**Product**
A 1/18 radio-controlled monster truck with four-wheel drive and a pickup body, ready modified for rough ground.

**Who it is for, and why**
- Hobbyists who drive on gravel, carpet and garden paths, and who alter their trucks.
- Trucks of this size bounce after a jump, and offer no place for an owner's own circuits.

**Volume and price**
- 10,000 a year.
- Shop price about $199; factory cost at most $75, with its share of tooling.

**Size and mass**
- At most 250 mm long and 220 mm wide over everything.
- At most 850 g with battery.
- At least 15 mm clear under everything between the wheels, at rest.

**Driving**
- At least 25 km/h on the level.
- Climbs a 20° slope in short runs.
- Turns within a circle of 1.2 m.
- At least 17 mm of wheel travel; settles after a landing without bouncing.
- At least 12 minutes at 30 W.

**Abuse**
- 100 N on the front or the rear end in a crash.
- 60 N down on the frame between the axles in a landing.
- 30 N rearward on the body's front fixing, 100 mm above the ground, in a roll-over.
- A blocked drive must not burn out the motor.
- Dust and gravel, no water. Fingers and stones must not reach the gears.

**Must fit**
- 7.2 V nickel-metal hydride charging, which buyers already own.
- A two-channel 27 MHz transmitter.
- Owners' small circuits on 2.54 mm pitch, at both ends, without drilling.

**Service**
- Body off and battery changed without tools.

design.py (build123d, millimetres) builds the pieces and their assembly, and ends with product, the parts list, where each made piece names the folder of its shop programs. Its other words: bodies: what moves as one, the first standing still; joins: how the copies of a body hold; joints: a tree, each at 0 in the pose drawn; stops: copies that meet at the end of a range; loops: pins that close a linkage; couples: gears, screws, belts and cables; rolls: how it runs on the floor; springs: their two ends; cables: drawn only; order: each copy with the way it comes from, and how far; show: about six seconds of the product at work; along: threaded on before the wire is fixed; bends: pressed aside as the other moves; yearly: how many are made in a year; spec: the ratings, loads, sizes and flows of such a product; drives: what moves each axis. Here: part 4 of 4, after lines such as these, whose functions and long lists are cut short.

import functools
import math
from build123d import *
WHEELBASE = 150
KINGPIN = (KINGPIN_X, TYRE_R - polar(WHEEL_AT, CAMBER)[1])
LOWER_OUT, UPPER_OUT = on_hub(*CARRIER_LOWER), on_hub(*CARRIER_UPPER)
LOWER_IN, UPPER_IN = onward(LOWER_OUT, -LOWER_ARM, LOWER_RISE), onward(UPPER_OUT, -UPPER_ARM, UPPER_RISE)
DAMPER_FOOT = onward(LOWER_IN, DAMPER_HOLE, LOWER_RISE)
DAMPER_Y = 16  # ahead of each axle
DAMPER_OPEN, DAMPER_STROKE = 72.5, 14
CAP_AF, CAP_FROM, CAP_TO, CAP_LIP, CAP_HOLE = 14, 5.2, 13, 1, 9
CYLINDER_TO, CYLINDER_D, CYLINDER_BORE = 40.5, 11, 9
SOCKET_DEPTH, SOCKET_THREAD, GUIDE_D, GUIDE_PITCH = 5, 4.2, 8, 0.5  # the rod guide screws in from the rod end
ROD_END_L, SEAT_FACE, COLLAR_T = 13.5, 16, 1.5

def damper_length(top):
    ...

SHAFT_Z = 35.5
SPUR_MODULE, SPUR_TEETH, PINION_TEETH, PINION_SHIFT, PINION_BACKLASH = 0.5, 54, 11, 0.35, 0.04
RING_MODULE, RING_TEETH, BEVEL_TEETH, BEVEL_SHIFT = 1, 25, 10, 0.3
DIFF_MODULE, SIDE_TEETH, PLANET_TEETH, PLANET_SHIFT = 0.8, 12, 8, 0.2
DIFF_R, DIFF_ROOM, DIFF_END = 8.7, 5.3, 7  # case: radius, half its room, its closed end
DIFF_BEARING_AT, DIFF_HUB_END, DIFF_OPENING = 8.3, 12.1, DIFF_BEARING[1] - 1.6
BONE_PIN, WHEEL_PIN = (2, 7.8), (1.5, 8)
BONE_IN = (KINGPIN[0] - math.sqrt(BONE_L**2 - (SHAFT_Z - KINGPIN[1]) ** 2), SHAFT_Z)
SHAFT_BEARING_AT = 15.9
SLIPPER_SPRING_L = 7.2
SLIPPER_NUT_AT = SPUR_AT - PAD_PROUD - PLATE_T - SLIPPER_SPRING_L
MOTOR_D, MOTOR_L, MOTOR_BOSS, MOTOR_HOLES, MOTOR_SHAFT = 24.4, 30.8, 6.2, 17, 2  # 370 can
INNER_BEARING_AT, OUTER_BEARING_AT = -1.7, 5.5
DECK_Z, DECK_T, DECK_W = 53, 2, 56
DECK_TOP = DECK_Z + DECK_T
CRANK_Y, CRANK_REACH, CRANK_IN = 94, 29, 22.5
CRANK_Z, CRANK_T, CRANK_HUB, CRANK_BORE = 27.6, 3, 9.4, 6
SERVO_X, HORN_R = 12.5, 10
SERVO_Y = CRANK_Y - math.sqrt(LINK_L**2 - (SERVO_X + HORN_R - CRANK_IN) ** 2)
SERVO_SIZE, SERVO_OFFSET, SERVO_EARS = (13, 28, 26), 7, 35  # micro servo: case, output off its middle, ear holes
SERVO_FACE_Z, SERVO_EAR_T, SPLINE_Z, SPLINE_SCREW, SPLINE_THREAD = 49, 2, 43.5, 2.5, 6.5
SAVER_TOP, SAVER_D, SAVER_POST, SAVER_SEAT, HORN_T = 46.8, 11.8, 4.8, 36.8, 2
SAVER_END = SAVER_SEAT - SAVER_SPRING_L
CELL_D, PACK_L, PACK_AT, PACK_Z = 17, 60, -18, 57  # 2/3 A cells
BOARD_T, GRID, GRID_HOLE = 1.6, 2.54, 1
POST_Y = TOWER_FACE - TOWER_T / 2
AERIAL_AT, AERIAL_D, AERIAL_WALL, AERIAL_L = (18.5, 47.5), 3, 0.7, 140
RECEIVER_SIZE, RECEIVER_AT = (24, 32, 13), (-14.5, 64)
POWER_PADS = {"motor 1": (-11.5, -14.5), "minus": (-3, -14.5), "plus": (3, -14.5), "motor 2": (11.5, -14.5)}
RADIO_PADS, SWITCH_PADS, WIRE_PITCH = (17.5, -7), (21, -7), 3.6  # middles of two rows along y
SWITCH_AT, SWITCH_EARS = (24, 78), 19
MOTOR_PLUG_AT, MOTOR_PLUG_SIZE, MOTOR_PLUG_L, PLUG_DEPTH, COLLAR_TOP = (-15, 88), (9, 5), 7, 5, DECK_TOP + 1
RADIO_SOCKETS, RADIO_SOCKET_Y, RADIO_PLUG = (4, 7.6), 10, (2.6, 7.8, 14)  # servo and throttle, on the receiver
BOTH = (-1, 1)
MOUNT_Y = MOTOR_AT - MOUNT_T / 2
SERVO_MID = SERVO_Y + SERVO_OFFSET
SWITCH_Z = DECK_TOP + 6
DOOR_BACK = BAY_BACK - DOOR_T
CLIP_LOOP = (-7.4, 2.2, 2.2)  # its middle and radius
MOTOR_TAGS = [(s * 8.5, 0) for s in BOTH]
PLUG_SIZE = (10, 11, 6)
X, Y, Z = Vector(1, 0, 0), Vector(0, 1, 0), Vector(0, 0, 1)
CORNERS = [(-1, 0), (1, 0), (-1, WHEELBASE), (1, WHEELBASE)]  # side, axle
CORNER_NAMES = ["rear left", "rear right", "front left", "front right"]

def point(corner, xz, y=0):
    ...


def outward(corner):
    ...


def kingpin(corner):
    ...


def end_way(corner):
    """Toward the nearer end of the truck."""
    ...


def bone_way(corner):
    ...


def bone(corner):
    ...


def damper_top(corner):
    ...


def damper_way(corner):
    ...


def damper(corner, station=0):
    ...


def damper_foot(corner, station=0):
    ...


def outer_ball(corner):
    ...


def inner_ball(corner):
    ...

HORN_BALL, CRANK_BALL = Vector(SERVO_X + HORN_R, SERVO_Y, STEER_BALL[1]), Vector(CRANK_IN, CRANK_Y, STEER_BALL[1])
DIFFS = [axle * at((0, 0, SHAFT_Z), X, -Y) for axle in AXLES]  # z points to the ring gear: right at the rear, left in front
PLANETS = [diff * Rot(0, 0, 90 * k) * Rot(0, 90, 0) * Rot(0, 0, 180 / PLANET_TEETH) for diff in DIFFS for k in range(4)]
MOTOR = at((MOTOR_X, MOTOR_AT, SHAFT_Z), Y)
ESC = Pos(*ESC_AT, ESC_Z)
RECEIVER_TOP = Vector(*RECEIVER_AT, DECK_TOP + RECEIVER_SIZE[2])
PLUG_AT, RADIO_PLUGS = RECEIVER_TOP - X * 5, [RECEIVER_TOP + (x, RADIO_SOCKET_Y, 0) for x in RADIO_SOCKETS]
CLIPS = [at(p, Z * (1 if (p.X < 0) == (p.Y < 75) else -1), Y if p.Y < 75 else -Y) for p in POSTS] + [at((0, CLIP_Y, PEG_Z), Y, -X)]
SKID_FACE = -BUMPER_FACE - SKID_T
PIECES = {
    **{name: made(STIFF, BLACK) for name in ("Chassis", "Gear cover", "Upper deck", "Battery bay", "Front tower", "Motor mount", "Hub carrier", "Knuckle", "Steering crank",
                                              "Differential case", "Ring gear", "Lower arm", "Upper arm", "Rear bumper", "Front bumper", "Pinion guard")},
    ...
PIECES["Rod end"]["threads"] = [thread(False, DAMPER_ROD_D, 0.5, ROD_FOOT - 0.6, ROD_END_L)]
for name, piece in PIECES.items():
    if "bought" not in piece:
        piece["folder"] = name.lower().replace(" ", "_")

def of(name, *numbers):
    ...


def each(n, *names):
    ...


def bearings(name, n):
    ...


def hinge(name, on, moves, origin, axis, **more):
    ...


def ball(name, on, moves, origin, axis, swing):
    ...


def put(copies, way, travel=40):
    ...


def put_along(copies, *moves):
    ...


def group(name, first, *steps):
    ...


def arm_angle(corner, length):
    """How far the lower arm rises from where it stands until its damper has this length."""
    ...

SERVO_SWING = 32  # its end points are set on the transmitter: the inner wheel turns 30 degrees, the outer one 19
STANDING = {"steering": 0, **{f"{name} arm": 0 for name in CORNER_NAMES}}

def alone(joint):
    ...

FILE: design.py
# The spur slips on its shaft above 0.13 N m and the horn gives on its hub above 0.1 N m; each is listed as one body with that shaft or hub
BODIES = {
    "frame": [],
    "motor": each(1, "Motor shaft", "Motor pinion", "Pinion screw"),
    "centre shaft": each(1, "Centre shaft", "Spur gear", "Slipper spring", "Slipper nut") + [c for n in (1, 2) for c in each(n, "Slipper plate", "Slipper pad", "Bevel pinion", "Shaft bearing inner")],
    "servo": each(1, "Servo output", "Saver hub", "Saver spring", "Servo horn", "Saver washer", "Saver screw") + ["Ball stud-9"],
    "servo link": ["Servo link-1"],
    "crank": ["Steering crank-1", *of("Ball stud", 7, 8, 10)],
}
JOINTS = [
    hinge("motor", "frame", "motor", MOTOR.position, Y),
    hinge("centre shaft", "frame", "centre shaft", (0, SHAFT_BEARING_AT + 1.5, SHAFT_Z), Y, after=STANDING),
    hinge("steering", "frame", "servo", (SERVO_X, SERVO_Y, SERVO_FACE_Z), Z, range=[-SERVO_SWING, SERVO_SWING], after=alone("steering")),
    hinge("crank", "frame", "crank", (0, CRANK_Y, CRANK_Z + CRANK_T / 2), Z),
    ball("servo link", "servo", "servo link", HORN_BALL, Z, 15),
]
LOOPS = [{"between": ["servo link", "crank"], "type": "ball", "at": CRANK_BALL, "axis": Z}]
COUPLES = [{"follows": "motor", "drive": "centre shaft", "ratio": -SPUR_TEETH / PINION_TEETH, "between": ["Motor pinion-1", "Spur gear-1"]}]
JOINS = [["Aerial tube-1", "Upper deck-1", "press"], ["Receiver-1", "Upper deck-1", "glue"], ["Battery socket-1", "Receiver-1", "glue"], ["Aerial cap-1", "Aerial tube-1", "press"],
         ["Motor gauze-1", "Motor-1", "glue"], ["Motor socket-1", "Upper deck-1", "press"], *[[plug, "Receiver-1", "press"] for plug in of("Radio plug", 1, 2)],
         ["Servo link-1", "Ball stud-9", "snap"], ["Servo link-1", "Ball stud-10", "snap"],
         *[[f"Body clip-{n}", "Front tower-1" if n in (3, 4) else "Battery bay-1", "snap"] for n in range(1, 6)]]
SPRINGS = [{"copy": "Slipper spring-1", "from": ["centre shaft", (0, SLIPPER_NUT_AT, SHAFT_Z)], "to": ["centre shaft", (0, SLIPPER_NUT_AT + SLIPPER_SPRING_L, SHAFT_Z)]},
           {"copy": "Saver spring-1", "from": ["servo", (SERVO_X, SERVO_Y, SAVER_END)], "to": ["servo", (SERVO_X, SERVO_Y, SAVER_SEAT)]}]
STOPS, BENDS = [], []
DIFF_STEPS, CORNER_STEPS, ROD_STEPS, DAMPER_STEPS, WHEEL_STEPS = [], [], [], [], []

for n, end in ((1, "rear"), (2, "front")):
    diff, centre, ring_way = f"{end} differential", DIFFS[n - 1].position, Plane(DIFFS[n - 1]).z_dir
    left, right = 2 * n - 1, 2 * n
    ring_side, case_side = (right, left) if n == 1 else (left, right)
    planets, screws = range(4 * n - 3, 4 * n + 1), of("Small screw", *range(4 * n - 1, 4 * n + 3))
    BODIES[diff] = each(n, "Ring gear", "Differential case", "Differential cross") + screws + of("Large bearing inner", left, right)
    JOINTS += [hinge(diff, "frame", diff, centre, X), hinge(f"{end} left output", diff, f"{end} left output", centre - X * DIFF_BEARING_AT, X),
               hinge(f"{end} right output", diff, f"{end} right output", centre + X * DIFF_BEARING_AT, X)]
    COUPLES.append({"follows": diff, "drive": "centre shaft", "ratio": -BEVEL_TEETH / RING_TEETH, "between": each(n, "Ring gear", "Bevel pinion")})
    for k in planets:
        way = Plane(PLANETS[k - 1]).z_dir
        BODIES[f"planet {k}"] = of("Planet gear", k)
        JOINTS.append(hinge(f"planet {k}", diff, f"planet {k}", centre + way * (DIFF_ROOM - 1), way))
        COUPLES.append({"follows": f"planet {k}", "drive": f"{end} left output", "ratio": SIDE_TEETH / PLANET_TEETH, "between": [f"Planet gear-{k}", f"Side gear-{left}"]})
    COUPLES.append({"follows": f"{end} right output", "drive": f"planet {planets[0]}", "ratio": -PLANET_TEETH / SIDE_TEETH, "between": [f"Side gear-{right}", f"Planet gear-{planets[0]}"]})
    DIFF_STEPS += [
        group(f"{end} planets", f"Differential cross-{n}", *[put(f"Planet gear-{k}", Plane(PLANETS[k - 1]).z_dir, 10) for k in planets]),
        group(f"{end} ring", f"Ring gear-{n}", put(f"Side gear-{ring_side}", -ring_way, 20)),
        group(diff, f"Differential case-{n}", put(f"Side gear-{case_side}", ring_way, 30), put(f"@{end} planets", ring_way, 20), put(f"@{end} ring", ring_way, 20), put(screws, ring_way, 20),
              *[put(copies, way, 30) for k, way in ((left, -X), (right, X))
                for copies in (bearings("Large", k), f"Drive cup-{k}", f"Cup sleeve-{k}", f"Cup screw-{k}")]),
    ]

for n, (c, name) in enumerate(zip(CORNERS, CORNER_NAMES), 1):
    lower, upper, carrier, knuckle, wheel, coupling, shaft, inner_pin, cup, body, rod, track = (
        f"{name} {part}" for part in ("arm", "upper arm", "carrier", "knuckle", "wheel", "barrel", "dog bone", "inner pin", "output", "damper", "damper rod", "track rod"))
    pin_way, inner = Plane(bone(c)).x_dir, point(c, BONE_IN)
    swing, out, side, king, down = -Y * c[0], outward(c), X * c[0], point(c, KINGPIN), damper_way(c)
    length = damper_length(damper_top(c))
    spring, collar, seat, tie = each(n - 2, "Front spring", "Spring collar", "Spring seat", "Track rod") if c[1] else each(n, "Rear spring", "Rear spring collar", "Rear spring seat", "Toe link")
    droop, bump = arm_angle(c, DAMPER_OPEN), arm_angle(c, DAMPER_OPEN - DAMPER_STROKE)
    BODIES |= {
        lower: each(n, "Lower arm", "Long hinge pin", "Middle hinge pin", "Damper foot screw") + each(4 + n, "Eye bush", "Eye washer"),
        upper: each(n, "Upper arm", "Short hinge pin"),
        carrier: of("Hub carrier", n),
        knuckle: each(n, "Knuckle", "Kingpin", "Hub bearing outer", "Ball stud") + each(4 + n, "Kingpin", "Large bearing outer"),
        wheel: each(n, "Stub axle", "Wheel", "Tyre", "Tyre insert", "Lock nut", "Hub bearing inner", "Hub spacer", "Drive pin", "Cross pin") + of("Large bearing inner", 4 + n),
        coupling: of("Joint barrel", n), shaft: of("Dog bone", n),
        inner_pin: of("Bone pin", n),
        cup: each(n, "Side gear", "Drive cup", "Cup sleeve", "Cup screw"),
        body: each(n, "Damper top", "Damper cap", "Diaphragm", "Damper cylinder", "Rod guide", "Rod seal") + [collar, spring],
        rod: each(n, "Damper rod", "Piston", "Piston clip", "Rod end", "Bump rubber") + [f"Piston clip-{4 + n}", seat],
        track: [tie],
    }
    JOINTS += [
        hinge(lower, "frame", lower, point(c, LOWER_IN), swing, range=[droop, bump], after=alone(lower), holds_by="load", lifted=True),
        hinge(carrier, lower, carrier, point(c, LOWER_OUT), swing),
        hinge(upper, "frame", upper, point(c, UPPER_IN), swing),
        hinge(knuckle, carrier, knuckle, king, kingpin(c)),
        hinge(wheel, knuckle, wheel, king + out * OUTER_BEARING_AT, out * c[0]),
        hinge(coupling, wheel, coupling, king, Y), hinge(shaft, coupling, shaft, king, pin_way), hinge(inner_pin, shaft, inner_pin, inner, pin_way),
        ball(track, "crank" if c[1] else "frame", track, inner_ball(c), Z, 30),
        hinge(body, "frame", body, point(c, damper_top(c), DAMPER_Y), swing),
        {"name": rod, "type": "slide", "on": body, "moves": rod, "at": damper(c, CYLINDER_TO - SOCKET_DEPTH).position, "axis": down, "range": [DAMPER_OPEN - DAMPER_STROKE - length, DAMPER_OPEN - length]},
    ]
    LOOPS += [
        {"between": [upper, carrier], "at": point(c, UPPER_OUT), "axis": swing},
        {"between": [rod, lower], "at": point(c, DAMPER_FOOT, DAMPER_Y), "axis": swing},
        {"between": [track, knuckle], "type": "ball", "at": outer_ball(c), "axis": kingpin(c)},
        *[{"between": [cup, inner_pin], "type": "slot", "at": inner + (Y * BONE_PIN[0] / 2 + X * 0.12) * s, "axis": Y, "along": X} for s in BOTH],
    ]
    STOPS += [{"joint": joint, "at": value, "between": pair} for pair, values in (
        (each(n, "Piston clip", "Damper cylinder"), (droop, DAMPER_OPEN - length)), ([seat, f"Damper cylinder-{n}"], (bump, DAMPER_OPEN - DAMPER_STROKE - length)))
        for joint, value in zip((lower, rod), values)]
    SPRINGS.append({"copy": spring, "from": [body, damper(c, CAP_TO + COLLAR_T).position], "to": [rod, damper_foot(c, SEAT_FACE).position]})
    BENDS.append(each(n, "Bump rubber", "Rod guide"))
    JOINS += [[tie, f"Ball stud-{n}", "snap"], [tie, f"Ball stud-{4 + n}", "snap"], [*each(n, "Cup sleeve", "Drive cup"), "glue"],
              [*each(n, "Drive pin", "Stub axle"), "press"], [*each(n, "Tyre", "Wheel"), "glue"], [*each(n, "Bone pin", "Dog bone"), "press"],
              [*each(n, "Hub bearing outer", "Knuckle"), "press"], [f"Large bearing outer-{4 + n}", f"Knuckle-{n}", "press"], [*each(n, "Bump rubber", "Damper rod"), "press"]]
    CORNER_STEPS += [
        group(f"{name} half shaft", f"Dog bone-{n}", put(each(n, "Bone pin", "Joint barrel"), pin_way, 10), put(f"Stub axle-{n}", out, 10), put(f"Cross pin-{n}", Y, 10)),
        group(f"{name} upright", f"Knuckle-{n}", put(bearings("Large", 4 + n), -out, 15), put(bearings("Hub", n), out, 15), put(f"@{name} half shaft", -out), put(f"Hub spacer-{n}", out, 20),
              put(f"Drive pin-{n}", kingpin(c), 20), put(f"Ball stud-{n}", kingpin(c), 20),
              put_along(f"Hub carrier-{n}", -out * 6, (out - bone_way(c)) * 6 - pin_way * 0.6, -bone_way(c) * 45), put(f"Kingpin-{n}", -kingpin(c), 15), put(f"Kingpin-{4 + n}", kingpin(c), 15)),
        put(f"Lower arm-{n}", side), put(f"Long hinge pin-{n}", end_way(c)), put(f"Upper arm-{n}", side), put(f"Middle hinge pin-{4 + n}", end_way(c)),
        put(f"@{name} upright", side, 60), put(each(n, "Middle hinge pin", "Short hinge pin"), end_way(c)),
    ]
    if c[1]:
        ROD_STEPS.append(put_along(tie, Z * 3.6, -Y * 3, side * 70))
    else:  # a toe link is snapped up onto its inner ball, and swung down onto the outer one
        ROD_STEPS.append(put_along(tie, -Z * 4.4, -Y * 3, side * 70) | {"turn": {"at": inner_ball(c), "axis": swing, "angle": 13}})
    DAMPER_STEPS += [
        group(f"{name} piston", f"Damper rod-{n}", put(f"Piston clip-{n}", -Plane(damper_foot(c)).x_dir, 8), put(f"Piston-{n}", -down, 10), put(f"Piston clip-{4 + n}", -Plane(damper_foot(c)).x_dir, 8)),
        group(body, f"Damper cylinder-{n}", put(f"Rod seal-{n}", down, 15), put(f"Rod guide-{n}", down, 15), put(f"@{name} piston", -down, 60), put(f"Diaphragm-{n}", -down, 10),
              put(f"Damper top-{n}", -down, 10), put(f"Damper cap-{n}", -down, 20), put(collar, down, 55), put(f"Bump rubber-{n}", down, 20), put(spring, down, 55),
              put(seat, down, 15), put(f"Rod end-{n}", down, 15), put(of("Eye bush", n, 4 + n), -Y, 15)),
        put_along(f"@{body}", Y * 2, side * 10 + Y * 10, Z * 90), put(of("Eye washer", n, 4 + n), Y, 15), put(each(n, "Damper top screw", "Damper foot screw"), Y, 25),
    ]
    WHEEL_STEPS += [group(wheel, f"Wheel-{n}", put(f"Tyre insert-{n}", out), put(f"Tyre-{n}", out, 45)), put(f"@{wheel}", out), put(f"Lock nut-{n}", out, 25)]

ORDER = [
    {"put": ["Chassis-1"]},
    group("crank", "Steering crank-1", put(of("Ball stud", 7, 8, 10), Z, 15)), put("@crank", Z), put("Crank post-1", Z), put("Post screw-1", -Z, 15),
    *DIFF_STEPS,
    group("drive line", "Centre shaft-1",
          *[put(copy, -Y) for copy in ("Slipper plate-1", "Slipper pad-1", "Spur gear-1", "Slipper pad-2", "Slipper plate-2", "Slipper spring-1", "Slipper nut-1")],
          *[put(copies, way) for n, end, way in ((1, "rear", -Y), (2, "front", Y)) for copies in (bearings("Shaft", n), f"Bevel pinion-{n}", f"@{end} differential")]),
    # bevel teeth mesh only along their axes, so shaft and differentials are meshed in one three-jaw nest and lowered together
    put("@drive line", Z), put(of("Gear cover", 1, 2), Z),
    group("motor", "Motor mount-1", put(each(1, "Motor", "Motor shaft"), Y), put("Motor gauze-1", Y), put(of("Washer", 1, 2), -Y, 10), put(of("Motor screw", 1, 2), -Y, 20), put("Motor pinion-1", -Y, 15), put("Pinion screw-1", X, 15)),
    put_along("@motor", Y * 5, Z * 45), put("Pinion guard-1", Z), put(of("Countersunk screw", 5, 6, 7), -Z, 15),
    group("deck", "Upper deck-1", put(each(1, "Servo", "Servo output"), Z), put(of("Short screw", 5, 6), Z, 35), put("Saver hub-1", -Z, 20)),
    group("horn", "Servo horn-1", put("Ball stud-9", Z, 15)),
    group("steering deck", "@deck", *[put(copy, -Z, 25) for copy in ("@horn", "Saver spring-1", "Saver washer-1", "Saver screw-1")]),
    put("@steering deck", Z), put(of("Deck screw", *range(1, 9)) + of("Short screw", 3, 4), Z),
    put_along("Servo link-1", Z * 3.6, X * 30),
    put("Battery bay-1", Z), put(of("Bay screw", 1, 2, 3, 4), -Z, 45), put("Front tower-1", Z), put(of("Tower screw", 1, 2, 3, 4), Y, 25),
    *CORNER_STEPS,
    group("rear bumper", "Rear bumper-1", put(of("Ball stud", 5, 6), -Z, 30), put("Rear plate-1", -Y, 15), put("Plate strip-1", -Y, 10), put(of("Plate screw", 1, 2, 3, 4, 5), Y, 20)),
    put("@rear bumper", -Y), put("Front bumper-1", Y), put(of("Countersunk screw", 1, 2, 3, 4), -Z, 15), put("Front plate-1", Y), put(of("Small screw", 1, 2), Z, 20),
    *ROD_STEPS,
    put_along("Rear damper mount-1", Y * 3, Z * 50), put("Front damper mount-1", Y), put(of("Board screw", 1, 2, 3, 4), -Y, 20), put(of("Board nut", 1, 2, 3, 4), Y, 15),
    *DAMPER_STEPS,
    put("Receiver-1", Z, 60), put("Controller board-1", Z, 70), put("Controller cover-1", Z, 70), put(of("Tower screw", 5, 6), Z, 70), put("Switch-1", Z, 70), put(of("Short screw", 1, 2), Z, 70),
    put("Motor socket-1", Z, 70), put_along("Motor plug-1", -Z * (PLUG_DEPTH + 1), -X * 30), put(of("Radio plug", 1, 2), Z, 60),
    put("Battery-1", -Y, 80), group("connector", "Battery socket-1", put("Battery plug-1", -Y, 15)), put("@connector", Z, 60),
    {"put": ["Battery door-1"], "turn": {"at": (0, DOOR_BACK, DECK_TOP), "axis": X, "angle": 22}, "path": [Z * 4, -Y * 30]},
    put("Body clip-5", X, 20),
    *WHEEL_STEPS,
    put("Aerial tube-1", Z, 70), put("Aerial cap-1", Z, 15), put("Shell-1", Z, 120), put(of("Body clip", 1, 2), -Y, 16), put(of("Body clip", 3, 4), Y, 16),
]


def cable(d, colour, leaves, points, arrives):
    points = [Vector(p) for p in points]
    ways = [Vector(leaves), *((b - m).normalized() + (m - a).normalized() for a, m, b in zip(points, points[1:], points[2:])), Vector(arrives)]
    return {"d": d, "finish": f"{colour} rubber", "through": [["frame", p, way.normalized()] for p, way in zip(points, ways)]}


def on_board(place, d, along=0):
    """Where a wire lies on a pad of the controller."""
    return (ESC * Pos(place[0], place[1] + along, BOARD_T + d / 2)).position


def pole(side, y):
    return PLUG_AT + (side * 2.2, y, PLUG_SIZE[2] / 2)


def motor_pole(side, z):
    return Vector(MOTOR_PLUG_AT[0] + side * 2.2, MOTOR_PLUG_AT[1], DECK_Z + z * MOTOR_PLUG_L)


def radio_pole(socket, k):
    return RADIO_PLUGS[socket] + (0, k * GRID, RADIO_PLUG[2] - PLUG_DEPTH)


def clip_ring(n):
    return (CLIPS[n - 1] * Pos(*CLIP_LOOP[:2])).position


SERVO_TOP = Vector(SERVO_X, SERVO_MID, SERVO_FACE_Z + SERVO_SIZE[2])
RADIO_WIRES = [(-1, "black"), (0, "#f0553c"), (1, "white")]  # ground, 5 V, pulse
TAGS = [(MOTOR * Pos(*p, MOTOR_L + 3.2)).position for p in MOTOR_TAGS]

# Rails: 7.2 V from the six cells, by the battery connector and a 20 A fuse to the controller's two half bridges;
# 5 V, 0.8 A, from the controller's step-down converter (2 A) behind a 1.1 A resettable fuse and the switch, by the throttle lead to the receiver and on to the servo.
# The controller reads the motor's current on a shunt and the pack's voltage on a divider. It limits the current to 11 A, backs off to keep the pack above 5.6 V,
# and cuts out until the throttle is let go when more than 6 A has flowed for 1 s, so that a blocked drive gets 90 J at most.
# On two more dividers it reads the motor's own voltage, in short gaps with both half bridges off. It cuts out likewise when more than 1 A has flowed for 1 s
# while that voltage stayed under 0.2 V, which means that the motor stands.
# The switch carries no motor current: without the 5 V, resistors hold both half bridges off.
# Motor: half bridges, two 1 mm2 leads by the socket in the deck. Servo: receiver channel 1, its own lead and plug. Controller: receiver channel 2, the same.
CABLES = [
    cable(3, "#f0553c", (-0.2, -1, 0.05), [(-8.4, PACK_AT, 66), (-13.7, -25.6, 69.6), (-20, -24.6, 76.4), (-25, -10, 91), (-18.5, 4, 100.8), (-20, 22, 94), (-21.7, 38, 78.5), pole(-1, -11)], (0, 1, -0.2)),
    cable(3, "black", (0, -0.85, 0.5), [(-14, PACK_AT, 69.6), (-15.4, -23.4, 79), (-19.4, -12, 91), (-14.4, 4, 100.8), (-15.6, 22, 94), (-17.3, 38, 78.5), pole(1, -11)], (0, 1, -0.2)),
    cable(3, "#f0553c", Y, [pole(-1, 11), (-19, 84, 76), (-4, 90, 75), (2.4, 95, 64.6), on_board(POWER_PADS["plus"], 3)], Y),
    cable(3, "black", Y, [pole(1, 11), (-13.5, 82.4, 71), (-5, 88, 67.6), (-3, 96, 61.8), on_board(POWER_PADS["minus"], 3)], Y),
    cable(2, "#f0553c", -Y, [on_board(POWER_PADS["motor 1"], 2), (-13.4, 97.6, 63.4), (-16.4, 92.6, 66.6), motor_pole(-1, 1)], -Z),
    cable(2, "blue", -Y, [on_board(POWER_PADS["motor 2"], 2), (7, 96, 58.4), (-3, 93, 57.6), (-8.4, 92.6, 63.4), (-11.6, 89.6, 65), motor_pole(1, 1)], -Z),
    *[cable(2, colour, -Z, [motor_pole(s, -1), (tag.X - s * 2, 94, 38), (tag.X - s, 90, 29), tag], (0, -0.4, 1)) for s, colour, tag in zip(BOTH, ("#f0553c", "blue"), TAGS)],
    *[cable(1, colour, (0, -1, 1), [on_board(RADIO_PADS, 1, k * WIRE_PITCH), (17, 99 + k / 2, 65 + k), (9, 93 + k, 76 + k), (-3, 80 + 1.5 * k, 85 + k), radio_pole(1, k)], -Z)
      for k, colour in RADIO_WIRES],
    *[cable(1, colour, -X, [SERVO_TOP + (-SERVO_SIZE[0] / 2, k - 6, -3), (0, 67 + k, 77), (-6.5, 68.5 + 1.5 * k, 84), radio_pole(0, k)], -Z) for k, colour in RADIO_WIRES],
    *[cable(1, "#f0553c", -Y, [on_board(SWITCH_PADS, 1, s * WIRE_PITCH / 2), (19.6 + s * 0.6, 99, 61.5 + s), (20 + s * 0.3, 88, 60 + s * 0.8), (SWITCH_AT[0] - 3, SWITCH_AT[1] + 3 - s * 2, SWITCH_Z - 2.6)],
            (0.4, -1, 0)) for s in BOTH],
    # the aerial wire ends free inside its tube
    cable(0.7, "black", X, [RECEIVER_TOP + (RECEIVER_SIZE[0] / 2, -13, -10), (8, 48.4, 56), (AERIAL_AT[0] - 2.4, AERIAL_AT[1], DECK_TOP + 0.4), *[(*AERIAL_AT, DECK_TOP + z) for z in (3, 8, AERIAL_L)]], Z),
    cable(1.2, "black", (-1, -0.3, -0.5), [clip_ring(5) + (0, -0.8, -1.2), (-0.5, -25, 72.7), (-2.7, -25.4, 64.5), (0, -25.4, 57.6), (4.4, -25.4, 56), (9.7, -25, 59.6), (12.3, -24.4, 67.7),
                                           clip_ring(5) + (0.6, -1, -1.2)], (-0.5, 0.1, 1)),
    cable(1.2, "black", (0.6, 0, 1), [clip_ring(1), (-7.3, -3.7, 123.1), (2.5, -3.7, 125), (12.3, -3.7, 124), clip_ring(2)], (0.2, 0, -1)),
    cable(1.2, "black", (1, 0, 0.8), [clip_ring(3), (-6, 159, 115), (5, 159, 116.3), clip_ring(4)], (1, 0, -0.7)),
]


def driving(seconds, move):
    return {"move": STANDING | move, "seconds": seconds}


product = {
    "name": "Modified 1/18 radio-controlled monster truck",
    "yearly": 10000,
    "pieces": PIECES, "bodies": BODIES, "joins": JOINS, "joints": JOINTS, "loops": LOOPS, "couples": COUPLES, "stops": STOPS, "springs": SPRINGS, "bends": BENDS,
    "cables": CABLES, "order": ORDER,
    "drives": [
        {"joint": "centre shaft", "by": ["Motor-1", "Motor shaft-1"], "rated": 0.035, "peak": 0.13, "speed": 34000, "brake": False},  # the slipper sets the peak
        {"joint": "steering", "by": ["Servo-1", "Servo output-1"], "rated": 0.1, "peak": 0.25, "speed": 430, "brake": False},
    ],
    "rolls": {"along": Y, "wheels": [[f"{name} wheel", f"Tyre-{n}"] for n, name in enumerate(CORNER_NAMES, 1)], "driven_by": "rear left wheel"},  # all four are driven
    "show": [
        driving(2, {"centre shaft": 360 * RING_TEETH / BEVEL_TEETH}) | {"steady": True},
        driving(0.8, {"steering": SERVO_SWING}), driving(1.2, {"steering": -SERVO_SWING}),
        driving(1, {"front left arm": 15, "rear right arm": 12}), driving(1, {"front right arm": 15, "rear left arm": 12}), driving(0.5, {}),
    ],
    "spec": {
        "grams": 680,
        "size": [222, 197, None], "volts": 7.2, "watts": 30,
        "loads": [  # a crash at either end, a landing at 8 g, a roll-over, and the torques at which the slipper and the saver give
            {"on": "Front plate-1", "newtons": 100, "way": -Y, "at": (0, WHEELBASE - SKID_FACE, 40)}, {"on": "Rear plate-1", "newtons": 100, "way": Y, "at": (0, SKID_FACE, 38)},
            {"on": "Upper deck-1", "newtons": 60, "way": -Z, "at": (0, MOUNT_Y, DECK_TOP)}, {"on": "Front tower-1", "newtons": 30, "way": -Y, "at": (0, WHEELBASE + POST_Y, 100)},
            {"joint": "centre shaft", "newton_metres": 0.13}, {"joint": "steering", "newton_metres": 0.17},
        ],
    },
}
